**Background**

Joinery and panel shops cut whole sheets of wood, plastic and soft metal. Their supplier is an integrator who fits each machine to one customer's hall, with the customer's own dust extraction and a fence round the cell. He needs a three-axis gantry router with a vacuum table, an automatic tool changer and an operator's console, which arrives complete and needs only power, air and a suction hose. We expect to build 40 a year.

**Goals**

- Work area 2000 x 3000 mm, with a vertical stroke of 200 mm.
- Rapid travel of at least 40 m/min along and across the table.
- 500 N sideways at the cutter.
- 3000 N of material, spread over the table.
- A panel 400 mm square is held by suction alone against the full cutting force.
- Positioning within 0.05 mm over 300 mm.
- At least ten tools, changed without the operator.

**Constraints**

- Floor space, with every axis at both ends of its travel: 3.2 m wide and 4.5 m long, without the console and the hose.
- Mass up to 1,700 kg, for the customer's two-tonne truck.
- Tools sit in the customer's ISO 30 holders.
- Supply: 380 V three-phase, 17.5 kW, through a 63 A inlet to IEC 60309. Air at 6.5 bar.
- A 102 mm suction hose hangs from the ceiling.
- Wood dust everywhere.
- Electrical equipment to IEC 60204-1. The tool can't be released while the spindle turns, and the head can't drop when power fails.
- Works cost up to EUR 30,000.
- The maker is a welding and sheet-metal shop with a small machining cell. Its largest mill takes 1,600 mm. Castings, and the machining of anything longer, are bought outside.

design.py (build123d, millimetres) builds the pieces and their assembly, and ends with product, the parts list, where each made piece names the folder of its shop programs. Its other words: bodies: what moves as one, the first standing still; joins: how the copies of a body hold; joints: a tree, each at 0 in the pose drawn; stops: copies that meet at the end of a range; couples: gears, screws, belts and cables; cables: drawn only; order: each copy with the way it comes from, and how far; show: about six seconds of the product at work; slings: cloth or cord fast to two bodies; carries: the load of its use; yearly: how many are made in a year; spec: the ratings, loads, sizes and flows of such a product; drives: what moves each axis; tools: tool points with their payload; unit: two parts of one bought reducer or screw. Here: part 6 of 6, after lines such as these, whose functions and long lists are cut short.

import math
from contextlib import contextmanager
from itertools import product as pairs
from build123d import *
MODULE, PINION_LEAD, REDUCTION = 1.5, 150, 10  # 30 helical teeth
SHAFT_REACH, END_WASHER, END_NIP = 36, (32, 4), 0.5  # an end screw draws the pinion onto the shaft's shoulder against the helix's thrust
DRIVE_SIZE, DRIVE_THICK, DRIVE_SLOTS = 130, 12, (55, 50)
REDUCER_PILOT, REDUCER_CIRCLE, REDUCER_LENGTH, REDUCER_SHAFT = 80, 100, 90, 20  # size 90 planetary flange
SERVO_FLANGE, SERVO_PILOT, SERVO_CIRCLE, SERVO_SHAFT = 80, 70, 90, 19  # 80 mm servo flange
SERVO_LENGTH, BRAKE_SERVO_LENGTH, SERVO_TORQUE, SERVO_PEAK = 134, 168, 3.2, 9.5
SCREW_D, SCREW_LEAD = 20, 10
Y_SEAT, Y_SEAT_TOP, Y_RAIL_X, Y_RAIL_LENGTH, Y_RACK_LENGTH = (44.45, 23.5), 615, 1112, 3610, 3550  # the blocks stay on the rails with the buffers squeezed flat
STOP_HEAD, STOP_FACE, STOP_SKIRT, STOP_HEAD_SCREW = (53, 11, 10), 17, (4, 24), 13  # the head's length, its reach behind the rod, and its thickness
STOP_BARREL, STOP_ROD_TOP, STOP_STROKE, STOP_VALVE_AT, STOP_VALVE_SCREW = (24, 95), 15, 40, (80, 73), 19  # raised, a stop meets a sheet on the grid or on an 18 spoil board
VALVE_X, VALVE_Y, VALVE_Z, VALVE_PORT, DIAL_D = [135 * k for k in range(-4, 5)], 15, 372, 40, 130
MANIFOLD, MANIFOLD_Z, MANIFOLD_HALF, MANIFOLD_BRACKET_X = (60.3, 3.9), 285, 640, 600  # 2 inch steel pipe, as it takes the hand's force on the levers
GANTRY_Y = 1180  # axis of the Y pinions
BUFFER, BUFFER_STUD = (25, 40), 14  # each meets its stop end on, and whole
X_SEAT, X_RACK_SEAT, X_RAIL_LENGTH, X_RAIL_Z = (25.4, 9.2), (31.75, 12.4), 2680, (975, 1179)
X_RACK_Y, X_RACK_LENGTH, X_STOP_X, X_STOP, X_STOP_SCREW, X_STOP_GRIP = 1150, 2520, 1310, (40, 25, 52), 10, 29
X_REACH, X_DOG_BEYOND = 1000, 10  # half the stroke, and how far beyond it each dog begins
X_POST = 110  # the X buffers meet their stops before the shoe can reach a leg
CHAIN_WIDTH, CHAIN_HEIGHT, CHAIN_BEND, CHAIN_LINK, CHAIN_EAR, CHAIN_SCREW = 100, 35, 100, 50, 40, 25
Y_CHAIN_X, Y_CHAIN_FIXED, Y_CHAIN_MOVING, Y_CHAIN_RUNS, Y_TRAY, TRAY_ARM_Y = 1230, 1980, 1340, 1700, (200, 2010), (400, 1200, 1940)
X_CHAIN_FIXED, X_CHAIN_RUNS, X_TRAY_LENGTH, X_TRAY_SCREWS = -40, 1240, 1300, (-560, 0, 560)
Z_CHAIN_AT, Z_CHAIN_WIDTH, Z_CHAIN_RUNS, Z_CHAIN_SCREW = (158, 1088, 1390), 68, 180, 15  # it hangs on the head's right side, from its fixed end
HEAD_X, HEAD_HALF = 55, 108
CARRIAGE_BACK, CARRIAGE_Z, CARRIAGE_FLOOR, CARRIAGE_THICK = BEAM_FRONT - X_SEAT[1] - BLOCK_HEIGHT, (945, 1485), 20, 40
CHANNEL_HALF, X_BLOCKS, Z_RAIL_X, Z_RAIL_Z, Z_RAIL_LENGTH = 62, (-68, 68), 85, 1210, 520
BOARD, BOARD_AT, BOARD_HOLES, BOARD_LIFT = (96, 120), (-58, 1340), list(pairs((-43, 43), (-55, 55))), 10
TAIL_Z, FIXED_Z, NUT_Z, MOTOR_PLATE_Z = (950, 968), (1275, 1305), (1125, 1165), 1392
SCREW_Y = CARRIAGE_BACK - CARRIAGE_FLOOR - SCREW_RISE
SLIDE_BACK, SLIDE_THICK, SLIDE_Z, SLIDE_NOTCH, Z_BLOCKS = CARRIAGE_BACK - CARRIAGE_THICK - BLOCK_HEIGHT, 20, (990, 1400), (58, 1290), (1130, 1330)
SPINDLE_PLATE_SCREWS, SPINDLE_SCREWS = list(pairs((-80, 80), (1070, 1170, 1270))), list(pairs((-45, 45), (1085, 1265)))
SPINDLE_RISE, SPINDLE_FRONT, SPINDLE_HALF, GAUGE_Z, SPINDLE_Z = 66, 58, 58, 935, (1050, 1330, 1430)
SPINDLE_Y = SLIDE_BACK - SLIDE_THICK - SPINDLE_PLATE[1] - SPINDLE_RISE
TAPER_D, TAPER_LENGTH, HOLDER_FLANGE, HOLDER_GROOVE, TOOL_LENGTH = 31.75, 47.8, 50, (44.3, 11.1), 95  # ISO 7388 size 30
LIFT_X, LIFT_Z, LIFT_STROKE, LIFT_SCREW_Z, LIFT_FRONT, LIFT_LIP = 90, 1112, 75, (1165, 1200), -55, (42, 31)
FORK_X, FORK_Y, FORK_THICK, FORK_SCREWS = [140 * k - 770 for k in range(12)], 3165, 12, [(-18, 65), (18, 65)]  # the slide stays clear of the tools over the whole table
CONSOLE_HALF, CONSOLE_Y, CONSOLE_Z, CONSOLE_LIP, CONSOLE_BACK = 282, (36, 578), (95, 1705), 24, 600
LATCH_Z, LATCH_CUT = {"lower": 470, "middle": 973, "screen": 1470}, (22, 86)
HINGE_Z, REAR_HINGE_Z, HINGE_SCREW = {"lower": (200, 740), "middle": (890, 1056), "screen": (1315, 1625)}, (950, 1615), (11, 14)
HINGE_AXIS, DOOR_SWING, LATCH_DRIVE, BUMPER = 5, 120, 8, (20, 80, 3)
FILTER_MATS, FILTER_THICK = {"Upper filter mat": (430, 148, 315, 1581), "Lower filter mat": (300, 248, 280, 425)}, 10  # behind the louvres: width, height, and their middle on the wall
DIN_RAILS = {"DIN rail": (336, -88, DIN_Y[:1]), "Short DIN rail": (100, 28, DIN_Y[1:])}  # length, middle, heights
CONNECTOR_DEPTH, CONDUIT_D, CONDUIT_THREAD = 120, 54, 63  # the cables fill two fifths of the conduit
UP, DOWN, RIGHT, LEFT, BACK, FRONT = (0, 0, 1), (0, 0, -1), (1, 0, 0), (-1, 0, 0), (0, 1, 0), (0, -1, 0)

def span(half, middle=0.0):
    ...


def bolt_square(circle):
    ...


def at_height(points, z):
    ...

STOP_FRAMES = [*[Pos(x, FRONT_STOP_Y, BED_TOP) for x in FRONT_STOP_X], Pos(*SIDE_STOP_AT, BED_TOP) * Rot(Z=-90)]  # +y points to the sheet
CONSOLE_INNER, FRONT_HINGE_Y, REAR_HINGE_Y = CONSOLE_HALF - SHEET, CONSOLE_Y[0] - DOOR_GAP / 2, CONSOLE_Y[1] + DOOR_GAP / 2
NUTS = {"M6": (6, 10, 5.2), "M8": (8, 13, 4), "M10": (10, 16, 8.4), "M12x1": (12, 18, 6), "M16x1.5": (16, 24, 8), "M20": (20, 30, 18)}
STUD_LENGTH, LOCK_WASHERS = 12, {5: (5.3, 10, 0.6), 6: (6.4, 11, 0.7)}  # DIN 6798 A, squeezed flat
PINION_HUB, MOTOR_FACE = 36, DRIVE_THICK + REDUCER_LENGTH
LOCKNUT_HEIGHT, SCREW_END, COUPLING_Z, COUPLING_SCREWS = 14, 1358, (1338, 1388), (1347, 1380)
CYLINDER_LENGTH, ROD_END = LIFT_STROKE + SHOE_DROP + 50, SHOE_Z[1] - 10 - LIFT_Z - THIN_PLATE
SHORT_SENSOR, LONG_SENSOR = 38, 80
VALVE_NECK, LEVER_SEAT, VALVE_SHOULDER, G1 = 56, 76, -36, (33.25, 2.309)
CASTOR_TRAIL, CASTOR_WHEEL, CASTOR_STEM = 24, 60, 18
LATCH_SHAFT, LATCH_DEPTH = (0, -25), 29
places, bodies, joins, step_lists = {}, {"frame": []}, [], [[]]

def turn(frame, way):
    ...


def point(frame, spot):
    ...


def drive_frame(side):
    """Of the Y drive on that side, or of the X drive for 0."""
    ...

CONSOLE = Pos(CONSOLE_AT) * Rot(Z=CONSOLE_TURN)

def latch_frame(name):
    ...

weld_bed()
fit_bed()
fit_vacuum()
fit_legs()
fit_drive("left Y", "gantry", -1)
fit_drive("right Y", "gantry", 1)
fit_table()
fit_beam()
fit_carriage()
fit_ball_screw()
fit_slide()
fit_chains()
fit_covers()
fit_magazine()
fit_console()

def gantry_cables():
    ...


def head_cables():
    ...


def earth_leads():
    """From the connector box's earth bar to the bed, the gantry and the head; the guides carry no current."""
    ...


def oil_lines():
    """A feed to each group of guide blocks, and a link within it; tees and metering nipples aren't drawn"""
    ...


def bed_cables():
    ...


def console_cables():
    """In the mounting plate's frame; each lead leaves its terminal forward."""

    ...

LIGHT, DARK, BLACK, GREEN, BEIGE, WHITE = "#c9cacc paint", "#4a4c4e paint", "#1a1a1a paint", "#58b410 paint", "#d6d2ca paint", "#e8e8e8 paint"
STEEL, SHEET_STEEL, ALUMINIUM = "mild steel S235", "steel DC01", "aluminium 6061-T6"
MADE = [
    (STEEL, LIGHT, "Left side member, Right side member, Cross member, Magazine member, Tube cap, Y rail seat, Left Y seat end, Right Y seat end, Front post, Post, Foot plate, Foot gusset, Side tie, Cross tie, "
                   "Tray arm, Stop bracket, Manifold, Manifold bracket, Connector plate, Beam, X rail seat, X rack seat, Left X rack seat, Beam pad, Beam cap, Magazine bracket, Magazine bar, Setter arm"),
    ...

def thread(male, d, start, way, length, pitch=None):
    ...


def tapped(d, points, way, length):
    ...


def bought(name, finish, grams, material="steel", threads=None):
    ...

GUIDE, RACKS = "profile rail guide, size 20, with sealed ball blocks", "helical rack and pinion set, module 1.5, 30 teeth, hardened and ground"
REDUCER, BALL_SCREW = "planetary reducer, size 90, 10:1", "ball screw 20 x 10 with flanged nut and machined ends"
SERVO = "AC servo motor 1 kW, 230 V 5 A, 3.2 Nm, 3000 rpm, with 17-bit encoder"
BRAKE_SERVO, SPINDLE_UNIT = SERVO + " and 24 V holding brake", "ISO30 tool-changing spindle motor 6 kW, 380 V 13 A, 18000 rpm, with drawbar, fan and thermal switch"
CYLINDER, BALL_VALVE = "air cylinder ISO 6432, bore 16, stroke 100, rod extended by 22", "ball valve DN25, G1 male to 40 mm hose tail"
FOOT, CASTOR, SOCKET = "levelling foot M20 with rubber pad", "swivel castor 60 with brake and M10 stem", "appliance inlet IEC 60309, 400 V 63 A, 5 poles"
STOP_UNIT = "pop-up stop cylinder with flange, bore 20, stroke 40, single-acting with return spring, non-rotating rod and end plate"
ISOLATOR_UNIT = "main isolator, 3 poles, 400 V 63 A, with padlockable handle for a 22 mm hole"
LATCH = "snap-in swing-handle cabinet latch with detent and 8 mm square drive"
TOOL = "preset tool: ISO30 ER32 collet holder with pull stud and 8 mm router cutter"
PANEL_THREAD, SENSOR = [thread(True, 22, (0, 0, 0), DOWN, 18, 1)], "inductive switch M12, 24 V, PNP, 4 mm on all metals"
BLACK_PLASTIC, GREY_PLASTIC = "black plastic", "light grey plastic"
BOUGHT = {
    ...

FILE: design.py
    "Block seal": bought(GUIDE, "#c8281e plastic", 12, "acetal (POM)"),
    **{f"{axis} rack": bought(RACKS, "blackened steel", round(4 * length)) for axis, length in zip("YX", (Y_RACK_LENGTH, X_RACK_LENGTH))},
    "Pinion": bought(RACKS, "blackened steel", 360, threads=tapped(6, [(-PINION_HUB / 2, 0, -10)], RIGHT, 8)),
    "End washer": bought("shaft end washer 32 x 4 for a countersunk M6 screw", "blackened steel", 22),
    "Eccentric bush": bought("eccentric adjusting bush 12 with hexagon head, throw 1.5, for an M6 screw", "zinc steel", 13),
    "Reducer": bought(REDUCER, "aluminium", 2400, threads=tapped(6, at_height(bolt_square(REDUCER_CIRCLE), DRIVE_THICK), UP, 12) + tapped(6, at_height(bolt_square(SERVO_CIRCLE), MOTOR_FACE), DOWN, 14)),
    "Reducer output": bought(REDUCER, "steel", 650, threads=tapped(6, [(0, 0, -SHAFT_REACH)], UP, 16)),
    "Reducer input": bought(REDUCER, "steel", 220),
    "Servo motor": bought(SERVO, BLACK, 2500),
    "Servo rotor": bought(SERVO, "steel", 850),
    "Brake servo motor": bought(BRAKE_SERVO, BLACK, 3200),
    "Brake servo rotor": bought(BRAKE_SERVO, "steel", 850),
    "Ball screw": bought(BALL_SCREW, "steel", 900, threads=[thread(True, 15, (0, 0, FIXED_Z[1] + LOCKNUT_HEIGHT + 3), DOWN, LOCKNUT_HEIGHT + 5, 1)]),
    "Ball nut": bought(BALL_SCREW, "steel", 350),
    "Locknut": bought("precision locknut M15x1", "blackened steel", 22, threads=[thread(False, 15, (0, 0, 0), UP, LOCKNUT_HEIGHT, 1)]),
    "Coupling": bought("backlash-free keyed jaw coupling 12 to 19, 17 Nm", "aluminium", 140, "aluminium", [thread(False, 6, (0, -20, z), BACK, 20 - d / 2) for z, d in zip(COUPLING_SCREWS, (12, SERVO_SHAFT))]),
    **{f"Bearing {size} {ring} ring": bought(name, "steel", grams) for size, name in ((7202, "angular contact ball bearing 7202, sealed"), (6002, "BEARING 6002")) for ring, grams in (("inner", 14), ("outer", 26))},
    "Spindle": bought(SPINDLE_UNIT, "aluminium", 14500, "aluminium", tapped(8, [(x, SPINDLE_RISE, z) for x, z in SPINDLE_SCREWS], FRONT, 18)),
    "Spindle nose": bought(SPINDLE_UNIT, "blackened steel", 3000),
    "Spindle shaft": bought(SPINDLE_UNIT, "steel", 5500),
    "Tool holder": bought(TOOL, "steel", 700),
    "Cutter": bought(TOOL, "steel", 22),
    "Tool fork": bought("ISO30 tool fork, spring clip", "white plastic", 55, "acetal (POM)"),
    "Tool setter": bought("tool length switch 24 V", "stainless steel", 450, threads=tapped(6, [(0, 0, 0)], UP, 14)),
    "Lift cylinder": bought(CYLINDER, "stainless steel", 105, threads=[thread(True, 16, (0, 0, 0), DOWN, 16, 1.5)]),
    "Lift piston": bought(CYLINDER, "stainless steel", 45, threads=[thread(True, 6, (0, 0, ROD_END), UP, 24)]),
    "Guide bush": bought("flanged linear ball bushing LMK12LUU, sealed", "steel", 110),
    "Guide rod": bought("hardened and ground shaft 12 g6 x 250, one end tapped M8, with spanner flats", "chrome", 215, threads=tapped(8, [(0, 0, 0)], UP, 16)),
    "Shaft collar": bought("one-piece clamp collar 12 x 28 x 11", "blackened steel", 42),
    "Stop cylinder": bought(STOP_UNIT, "aluminium", 110, "aluminium"),
    "Stop piston": bought(STOP_UNIT, "stainless steel", 100, threads=tapped(4, [(x, 0, STOP_ROD_TOP) for x in span(STOP_HEAD_SCREW)], DOWN, 5)),
    "Stop valve": bought("solenoid valve 3/2, 24 V 3 W", "aluminium", 80, "aluminium"),
    "Brush": bought("strip brush, 53 high, on self-adhesive hook-and-loop tape", "#c9a868 plastic", 60, "PA6"),
    "Dust hose": bought("wire-ribbed polyurethane suction hose 102", "#dfe4e6 plastic", 1300, "TPU"),
    "Hose clip": bought("worm-drive hose clip 90 to 110", "stainless steel", 35),
    **{f"{axis} chain": bought(f"cable chain 35 x {width}, bend radius 100", BLACK_PLASTIC, round(per_mm * (runs + math.pi * CHAIN_BEND)), "PA6-GF30")
       for axis, runs, width, per_mm in (("Y", Y_CHAIN_RUNS, CHAIN_WIDTH, 1.4), ("X", X_CHAIN_RUNS, CHAIN_WIDTH, 1.4), ("Z", Z_CHAIN_RUNS, Z_CHAIN_WIDTH, 1.1))},
    "Buffer": bought("polyurethane buffer 25 x 40, 90 Shore A, with M8 stud", "black rubber", 34, "TPU", [thread(True, 8, (0, 0, 0), DOWN, BUFFER_STUD)]),
    "Buffer post": bought("hexagon spacer M8 x 110, 17 across", "zinc steel", 215, threads=[thread(True, 8, (0, 0, 0), DOWN, BUFFER_STUD), thread(False, 8, (0, 0, X_POST), DOWN, BUFFER_STUD + 4)]),
    "Z buffer": bought("polyurethane end buffer for a 20 mm ball screw, 36 x 20, with spigot", "black rubber", 17, "TPU"),
    **{f"{name} home switch": bought(f"{SENSOR}, {length} long", "stainless steel", 25, threads=[thread(True, 12, (0, 0, 0), UP, length, 1)]) for name, length in (("Short", SHORT_SENSOR), ("Long", LONG_SENSOR))},
    "Valve": bought(BALL_VALVE, "nickel", 450, "brass", [thread(True, G1[0], (0, 0, VALVE_SHOULDER), DOWN, 18, G1[1])]),
    "Valve socket": bought("weld-on socket G1, 40 x 36", LIGHT, 125, STEEL, [thread(False, G1[0], (0, 0, 0), DOWN, 22, G1[1])]),
    "Valve ball": bought(BALL_VALVE, "chrome", 180, "brass", [thread(True, 8, (0, -LEVER_SEAT - 4, 0), FRONT, 6)]),
    "Valve lever": bought(BALL_VALVE, "#17408f plastic", 70),
    "Pipe cap": bought("socket-weld pipe cap, 2 inch", LIGHT, 400, STEEL),
    "Pipe elbow": bought("socket-weld elbow, 2 inch, with 63 mm hose tail", LIGHT, 1300, STEEL),
    "Blower": bought("side-channel blower 7.5 kW, 380 V 15 A, with filter and relief valve", "grey paint", 72000, "aluminium"),
    "Connector box": bought("connector box with multipole plugs, glands and earth bar, 500 V 35 A", "grey paint", 1400, "aluminium"),
    "Junction box": bought("sensor junction box with four M8 sockets, 24 V", BLACK_PLASTIC, 80, "PA6"),
    "Air regulator": bought("air filter and regulator G1/4 with pressure switch", "aluminium", 450, "aluminium"),
    "Air valves": bought("block of three solenoid valves 5/2, 24 V 3 W", "aluminium", 380, "aluminium"),
    "Oiler": bought("hand oil pump 0.3 l with distributor", "aluminium", 600, "aluminium"),
    "Board spacer": bought("hexagon spacer M3 x 10", "brass", 2, "brass", [thread(True, 3, (0, 0, 0), DOWN, 6), thread(False, 3, (0, 0, BOARD_LIFT), DOWN, 7)]),
    "Filter fan": bought("filter fan 120, 24 V 5 W", BLACK_PLASTIC, 260, "ABS"),
    "Stop collar": bought("stop button legend collar 60", "#f0b010 plastic", 3, "PVC"),
    "Stop button": bought("emergency stop button 22 mm, mushroom 40", "#d0201c plastic", 45, "PA6", PANEL_THREAD),
    "Start button": bought("lit push button 22 mm, 24 V", "#22c08a plastic", 25, "PA6", PANEL_THREAD),
    "Signal lamp": bought("LED signal lamp 22 mm, 24 V", "#169a5a plastic", 20, "PA6", PANEL_THREAD),
    "Contact block": bought("contact block with fixing ring, 22 mm, 24 V 6 A", BLACK_PLASTIC, 35, "PA6", [thread(False, 22, (0, 0, 0), DOWN, 19, 1)]),
    "Isolator handle": bought(ISOLATOR_UNIT, "#d0201c plastic", 90, "PA6", PANEL_THREAD),
    "Isolator": bought(ISOLATOR_UNIT, GREY_PLASTIC, 260, "PA6 V0", [thread(False, 22, (0, 0, 0), DOWN, 19, 1)]),
    "Castor": bought(CASTOR, "blackened steel", 300, threads=[thread(True, 10, (0, 0, CONSOLE_Z[0]), UP, CASTOR_STEM)]),
    "Castor wheel": bought(CASTOR, BLACK_PLASTIC, 65, "PA6"),
    **{name: bought("cabinet hinge 33 x 42 with a stop at 120 degrees", BLACK, 22, "zinc") for name in ("Hinge", "Hinge leaf")},
    "Latch": bought(LATCH, BLACK_PLASTIC, 45, "PA6-GF30"),
    "Latch handle": bought(LATCH, BLACK, 70, "zinc", tapped(6, [(*LATCH_SHAFT, -LATCH_DEPTH - 2.8)], UP, 12)),
    "Mains socket": bought(SOCKET, GREY_PLASTIC, 380, "PA6"),
    "Socket lid": bought(SOCKET, "#e0505a plastic", 60, "PA6"),
    "Antenna": bought("pendant receiver antenna, M12 foot", BLACK_PLASTIC, 30, "ABS", [thread(True, 12, (0, 0, 0), DOWN, 10, 1)]),
    "Conduit gland": bought("conduit gland M63", BLACK_PLASTIC, 95, "PA6", [thread(True, CONDUIT_THREAD, (0, 0, 0), DOWN, 14, 1.5)]),
    "Gland nut": bought("gland locknut M63", BLACK_PLASTIC, 16, "PA6", [thread(False, CONDUIT_THREAD, (0, 0, 0), UP, 7, 1.5)]),
    "Monitor": bought("19 inch monitor on its stand, 230 V 20 W", "#14181f plastic", 3000, "ABS"),
    "Computer": bought("small PC, 230 V 90 W", BLACK, 4000),
    "Keyboard": bought("cordless keyboard with touch pad", BLACK_PLASTIC, 500, "ABS"),
    "Inverter": bought("spindle inverter 7.5 kW, 380 V 17 A, with blown heat sink, quick-stop input and safe torque off", "dark grey plastic", 4200, "ABS V0"),
    "Servo drive": bought("servo drive 1 kW, 230 V, 6 A, 18 A peak, with quick-stop input, dynamic brake and brake output", "dark grey plastic", 1400, "ABS V0"),
    "Braking resistor": bought("braking resistor 75 ohm 400 W with thermal switch", "aluminium", 900, "aluminium"),
    "Mains filter": bought("three-phase mains filter 380 V 40 A", "zinc steel", 1500),
    "Power supply": bought("power supply 230 V to 24 V 8.5 A, fused", "aluminium", 750, "aluminium"),
    "Motion controller": bought("four-axis motion controller, Ethernet, 24 V 10 W", BLACK, 450, "aluminium"),
    **{name: bought(f"mounting rail EN 60715, 35 x 7.5, {length} long", "zinc steel", round(0.34 * length)) for name, (length, _, _) in DIN_RAILS.items()},
    "Spindle breaker": bought("circuit breaker, 3 poles, 400 V C25", GREY_PLASTIC, 340, "PA6 V0"),
    "Branch breaker": bought("circuit breaker, 1 pole, 230 V C10", GREY_PLASTIC, 115, "PA6 V0"),
    "Head breaker": bought("circuit breaker, 1 pole, 24 V DC, 2 A", GREY_PLASTIC, 115, "PA6 V0"),
    "Main breaker": bought("circuit breaker, 3 poles, 400 V C40", GREY_PLASTIC, 360, "PA6 V0"),
    "Contactor": bought("contactor 400 V 32 A, 24 V coil", GREY_PLASTIC, 380, "PA6 V0"),
    "Blower starter": bought("motor starter with breaker, contactor and overload relay, 400 V 13 to 18 A, 24 V coil", GREY_PLASTIC, 480, "PA6 V0"),
    "Safety relay": bought("safety relay, two channels, 24 V, with instant and 3 s off-delayed contacts", "yellow plastic", 320, "PA6 V0"),
    "Terminal strip": bought("terminal strip with earth terminals, 500 V 41 A", GREY_PLASTIC, 120, "PA6 V0"),
    "Earth stud": bought("earthing weld stud M6 x 12, flange 14", "steel", 4, STEEL, [thread(True, 6, (0, 0, 1), UP, STUD_LENGTH - 1)]),
    **{f"Lock washer M{d}": bought(f"toothed lock washer DIN 6798 A {bore}", "zinc steel", 0.3) for d, (bore, _, _) in LOCK_WASHERS.items()},
    "Grommet": bought("oval cable grommet 120 x 50", "black rubber", 9, "rubber"),
    "Tube grommet": bought("open grommet 7 x 12, for a wall of 5", "black rubber", 1, "rubber"),
    "Door bumper": bought("self-adhesive EPDM foam pad 20 x 80 x 3", "black rubber", 1, "foam"),
    **{name: bought(f"open-cell foam filter mat {width} x {height} x {FILTER_THICK}, on self-adhesive hook-and-loop tape", "black rubber", round(0.00003 * width * height * FILTER_THICK), "foam")
       for name, (width, height, _, _) in FILTER_MATS.items()},
    "Dowel": {"bought": "ISO2338 8x30"},
    "Short dowel": {"bought": "ISO2338 6x20"},
    "Spring pin": bought("slotted spring pin ISO 8752 8 x 36", "blackened steel", 8),
    "Thin nut M12x1": bought("thin nut M12x1", "nickel", 5, "brass", [thread(False, 12, (0, 0, 0), UP, NUTS["M12x1"][2], 1)]),
    "Thin nut M16x1.5": bought("thin nut M16x1.5", "zinc steel", 18, threads=[thread(False, 16, (0, 0, 0), UP, NUTS["M16x1.5"][2], 1.5)]),
}
STANDARDS = {"Cap screw": "ISO4762", "Button screw": "ISO7380", "Countersunk screw": "ISO10642", "Set screw": "ISO4026", "Tapping screw": "TAPPING", "Nut": "ISO4032", "Thin nut": "ISO4035", "Washer": "ISO7089"}


def pieces():
    made = {name: {"folder": name.lower().replace(" ", "_").replace("-", "_"), "material": material, "finish": finish} for material, finish, names in MADE for name in names.split(", ")}
    listed = {**made, "Green door rib": {**made["Door rib"], "finish": GREEN}, "Side stop": made["Front stop"], **BOUGHT}
    return {name: listed.get(name) or {"bought": "{} {}".format(STANDARDS[name.rpartition(" ")[0]], name.rpartition(" ")[2])} for name in places}


def joint(name, kind, on, moves, at, axis, **words):
    return {"name": name, "type": kind, "on": on, "moves": moves, "at": list(at), "axis": list(axis), **words}


Y_RANGE, X_RANGE, Z_RANGE = [-round(SPINDLE_Y), round(FORK_Y - SPINDLE_Y, 1)], [-X_REACH - HEAD_X, X_REACH - HEAD_X], [-125, 75]
RACK_DRIVES = (("left Y", "gantry", -1, "Y", "Y rack-1"), ("right Y", "gantry", 1, "Y", "Y rack-2"), ("X", "carriage", 0, "X", "X rack-1"))
RACK_FORCE, SCREW_FORCE = 0.95 * REDUCTION * math.tau / PINION_LEAD * 1000, 0.9 * math.tau / SCREW_LEAD * 1000  # newtons for each Nm of the motor
SERVO_SPEED = 3000 / 60

product = {
    "name": "CNC router 2000 x 3000 with tool changer",
    "yearly": 40,
    "pieces": pieces(),
    "bodies": bodies,
    "joins": joins,
    "joints": [
        joint("Y", "slide", "frame", "gantry", (0, GANTRY_Y, Y_SEAT_TOP), BACK, range=Y_RANGE),
        joint("X", "slide", "gantry", "carriage", (HEAD_X, CARRIAGE_BACK, X_RAIL_Z[1]), RIGHT, range=X_RANGE),
        joint("Z", "slide", "carriage", "slide", (HEAD_X, SLIDE_BACK, Z_RAIL_Z), UP, range=Z_RANGE),
        joint("spindle", "hinge", "slide", "spindle", (HEAD_X, SPINDLE_Y, GAUGE_Z), DOWN),
        joint("shoe", "slide", "slide", "shoe", (HEAD_X, SPINDLE_Y, LIFT_Z), UP, range=[0, LIFT_STROKE]),
        *[joint(f"stop {k}", "slide", "frame", f"stop {k}", point(frame, (0, 0, 0)), UP, range=[0, STOP_STROKE]) for k, frame in enumerate(STOP_FRAMES, 1)],
        joint("Z screw", "hinge", "carriage", "Z screw", (HEAD_X, SCREW_Y, FIXED_Z[1]), DOWN),
        *[joint(f"{name} {part}", "hinge", body, f"{name} {part}", point(drive_frame(side), (0, 0, 0)), RIGHT if side else DOWN) for name, body, side, _, _ in RACK_DRIVES for part in ("pinion", "rotor")],
        *[joint(f"valve {k}", "hinge", "frame", f"valve {k}", (x, VALVE_Y, VALVE_Z), BACK, range=[0, 90], holds_by=[f"Valve ball-{k}", f"Valve-{k}"]) for k, x in enumerate(VALVE_X, 1)],
        *[joint(f"{name} door", "hinge", "frame", f"{name} door", point(CONSOLE, (CONSOLE_HALF + HINGE_AXIS, FRONT_HINGE_Y, z)), UP, range=[0, DOOR_SWING], after={f"{name} latch": 90}, holds_by="hand")
          for name, (_, z) in HINGE_Z.items()],
        *[joint(f"{name} latch", "hinge", f"{name} door", f"{name} latch", point(latch_frame(name), (*LATCH_SHAFT, 0)), turn(latch_frame(name), DOWN), range=[0, 90], holds_by=[f"Latch handle-{k}", f"Latch-{k}"])
          for k, name in enumerate(LATCH_Z, 1)],
    ],
    "stops": [
        *[{"joint": f"valve {k + 1}", "at": at, "between": [f"Valve ball-{k + 1}", f"Valve-{k + 1}"]} for k in range(len(VALVE_X)) for at in (0, 90)],
        *[{"joint": f"{name} latch", "at": at, "between": [f"Latch handle-{k}", f"Latch-{k}"]} for k, name in enumerate(LATCH_Z, 1) for at in (0, 90)],
        *[{"joint": f"{name} door", "at": DOOR_SWING, "between": [f"Hinge leaf-{2 * k}", f"Hinge-{2 * k}"]} for k, name in enumerate(LATCH_Z, 1)],
    ],
    "couples": [
        *[{"follows": f"{name} pinion", "drive": axis, "ratio": 360 / PINION_LEAD, "between": [f"Pinion-{k}", rack], "unit": True} for k, (name, _, _, axis, rack) in enumerate(RACK_DRIVES, 1)],
        *[{"follows": f"{name} rotor", "drive": f"{name} pinion", "ratio": REDUCTION, "between": [f"Reducer input-{k}", f"Reducer output-{k}"], "unit": True} for k, (name, *_) in enumerate(RACK_DRIVES, 1)],
        {"follows": "Z screw", "drive": "Z", "ratio": 360 / SCREW_LEAD, "between": ["Ball screw-1", "Ball nut-1"], "unit": True},
    ],
    "drives": [
        {"joint": "Y", "by": ["Servo motor-2", "Servo rotor-2"], "rated": round(2 * SERVO_TORQUE * RACK_FORCE), "peak": round(2 * SERVO_PEAK * RACK_FORCE), "speed": SERVO_SPEED * PINION_LEAD / REDUCTION},
        {"joint": "X", "by": ["Servo motor-3", "Servo rotor-3"], "rated": round(SERVO_TORQUE * RACK_FORCE), "peak": round(SERVO_PEAK * RACK_FORCE), "speed": SERVO_SPEED * PINION_LEAD / REDUCTION},
        {"joint": "Z", "by": ["Brake servo motor-1", "Brake servo rotor-1"], "rated": round(SERVO_TORQUE * SCREW_FORCE), "peak": round(SERVO_PEAK * SCREW_FORCE), "speed": 233, "brake": True},
        {"joint": "spindle", "by": ["Spindle-1", "Spindle shaft-1"], "rated": 4.8, "peak": 5.7, "speed": 18000 * 6},
        {"joint": "shoe", "by": ["Lift cylinder-1", "Lift piston-1"], "rated": 200, "peak": 240, "speed": 150},
        *[{"joint": f"stop {k}", "by": [f"Stop cylinder-{k}", f"Stop piston-{k}"], "rated": 150, "peak": 170, "speed": 100} for k in range(1, len(STOP_FRAMES) + 1)],  # at 6 bar, less the spring
    ],
    "tools": [{"on": "Spindle shaft-1", "at": [HEAD_X, SPINDLE_Y, GAUGE_Z - TOOL_LENGTH], "payload_kg": 3}],
    "slings": [["Y chain-1", "frame", "gantry"], ["X chain-1", "gantry", "carriage"], ["Z chain-1", "carriage", "slide"]],
    # Electrics
    # 380 V three-phase, 40 A: inlet, lockable isolator, main breaker C40, mains filter, then two contactors in series; the blower starter is fed ahead of them.
    #   Spindle 13 A: breaker C25, inverter 17 A with braking resistor, chain cable 4 x 2.5 mm2 (d 12). Blower 15 A: starter, cable 4 x 2.5 mm2 (d 12).
    # 230 V, phase to neutral, behind the contactors: four servo drives, 6 A and 18 A peak, each with a breaker C10 and a hybrid motor and encoder
    #   cable (d 10) to the left Y, right Y, X and Z servo. Ahead of the contactors, on a fifth breaker C10: PC, monitor and the power supply.
    # 24 V, 8.5 A from the power supply: motion controller, safety relay, contactor coils, lamps and four cabinet fans. Whatever leaves the cabinet does so
    #   behind the 2 A head breaker, from the terminal strip: cable d 9 to the head board (X and Z switches, the spindle's switches and fan, hood fan, three
    #   solenoid valves, Z brake), cable d 6 to the legs (two Y home switches, the Y limit switch, stop buttons); tool setter, pressure switch and stop valve.
    # Stop circuit, category 1: three stop buttons in series to the safety relay. Its instant contacts halt the controller and give the four drives and the
    #   inverter their quick stop: the axes stand in 0.2 s, the spindle in 1.5 s. After 3 s its delayed contacts open both contactors, the inverter's safe
    #   torque off and the Z brake's own feed. The Z drive switches the brake's relay, and holds the slide until the brake has closed.
    # Tool release: the controller's output goes to the inverter, and only through its standstill contact on to the terminal strip and the drawbar's valve.
    #   The contact is open while the spindle turns, and while the inverter is off or tripped; the valve then vents, and the drawbar's springs hold the tool.
    # Limits: the controller's soft limits; behind them the Y and X switches at both ends, and Z's at the top, stop the drives; behind those, the buffers.
    # Earth: inlet to a stud of its own in the cabinet, a strap to each door, and leads to studs on the bed and the beam and to the head's shelf;
    #   each motor's case has the earth core of its own cable too.
    # Air, 6.5 bar: regulator, tube d 8 to the valves; from there to the drawbar, the taper blast and the lift cylinders. Stop valve, tube d 4 to the sheet stops.
    # Oil: hand pump on the left leg, lines d 4 to the twelve guide blocks and the ball nut.
    # Hoses and tubes stand among the cables; their clips, cable ties and the zones' sealing cord aren't drawn
    "cables": console_cables() + bed_cables() + gantry_cables() + head_cables() + earth_leads() + oil_lines(),
    "order": step_lists[0],
    "show": [
        {"move": {f"stop {k}": STOP_STROKE for k in (1, 2, 3)}, "seconds": 0.6},
        {"move": {"valve 5": 90, "Y": -600, "X": -350, "spindle": 720, **{f"stop {k}": 0 for k in (1, 2, 3)}}, "seconds": 1.2},
        {"move": {"Z": -100, "spindle": 1440}, "seconds": 0.6},
        {"move": {"X": 750, "spindle": 2880}, "seconds": 1.2, "steady": True},
        {"move": {"Y": 1100, "spindle": 4320}, "seconds": 1.4, "steady": True},
        {"move": {"Z": Z_RANGE[1], "shoe": LIFT_STROKE}, "seconds": 0.8},
        {"move": {"Y": 2000, "X": 15}, "seconds": 1},
    ],
    "carries": [{"on": [f"{name}-{k + 1}" for name in ("Grid plate", "Rear grid plate") for k in range(len(places[name]))], "newtons": 3000}],  # a 40 mm board on its spoil board
    "spec": {
        "grams": 1530000, "volts": 380, "watts": 17500, "loads": [{"on": "Tool holder-1", "newtons": 500, "way": list(RIGHT)}],
        # the middle zone's vacuum, from its hose into the manifold; the other eight are like it
        "flows": [{"of": "air", "bar": 0.3, "in": [VALVE_X[4], VALVE_Y, VALVE_Z + 30], "out": [VALVE_X[4], VALVE_Y, MANIFOLD_Z], "open": {"valve 5": 90}, "shut": {"valve 5": 0}, "bore": 20}],
    },
}
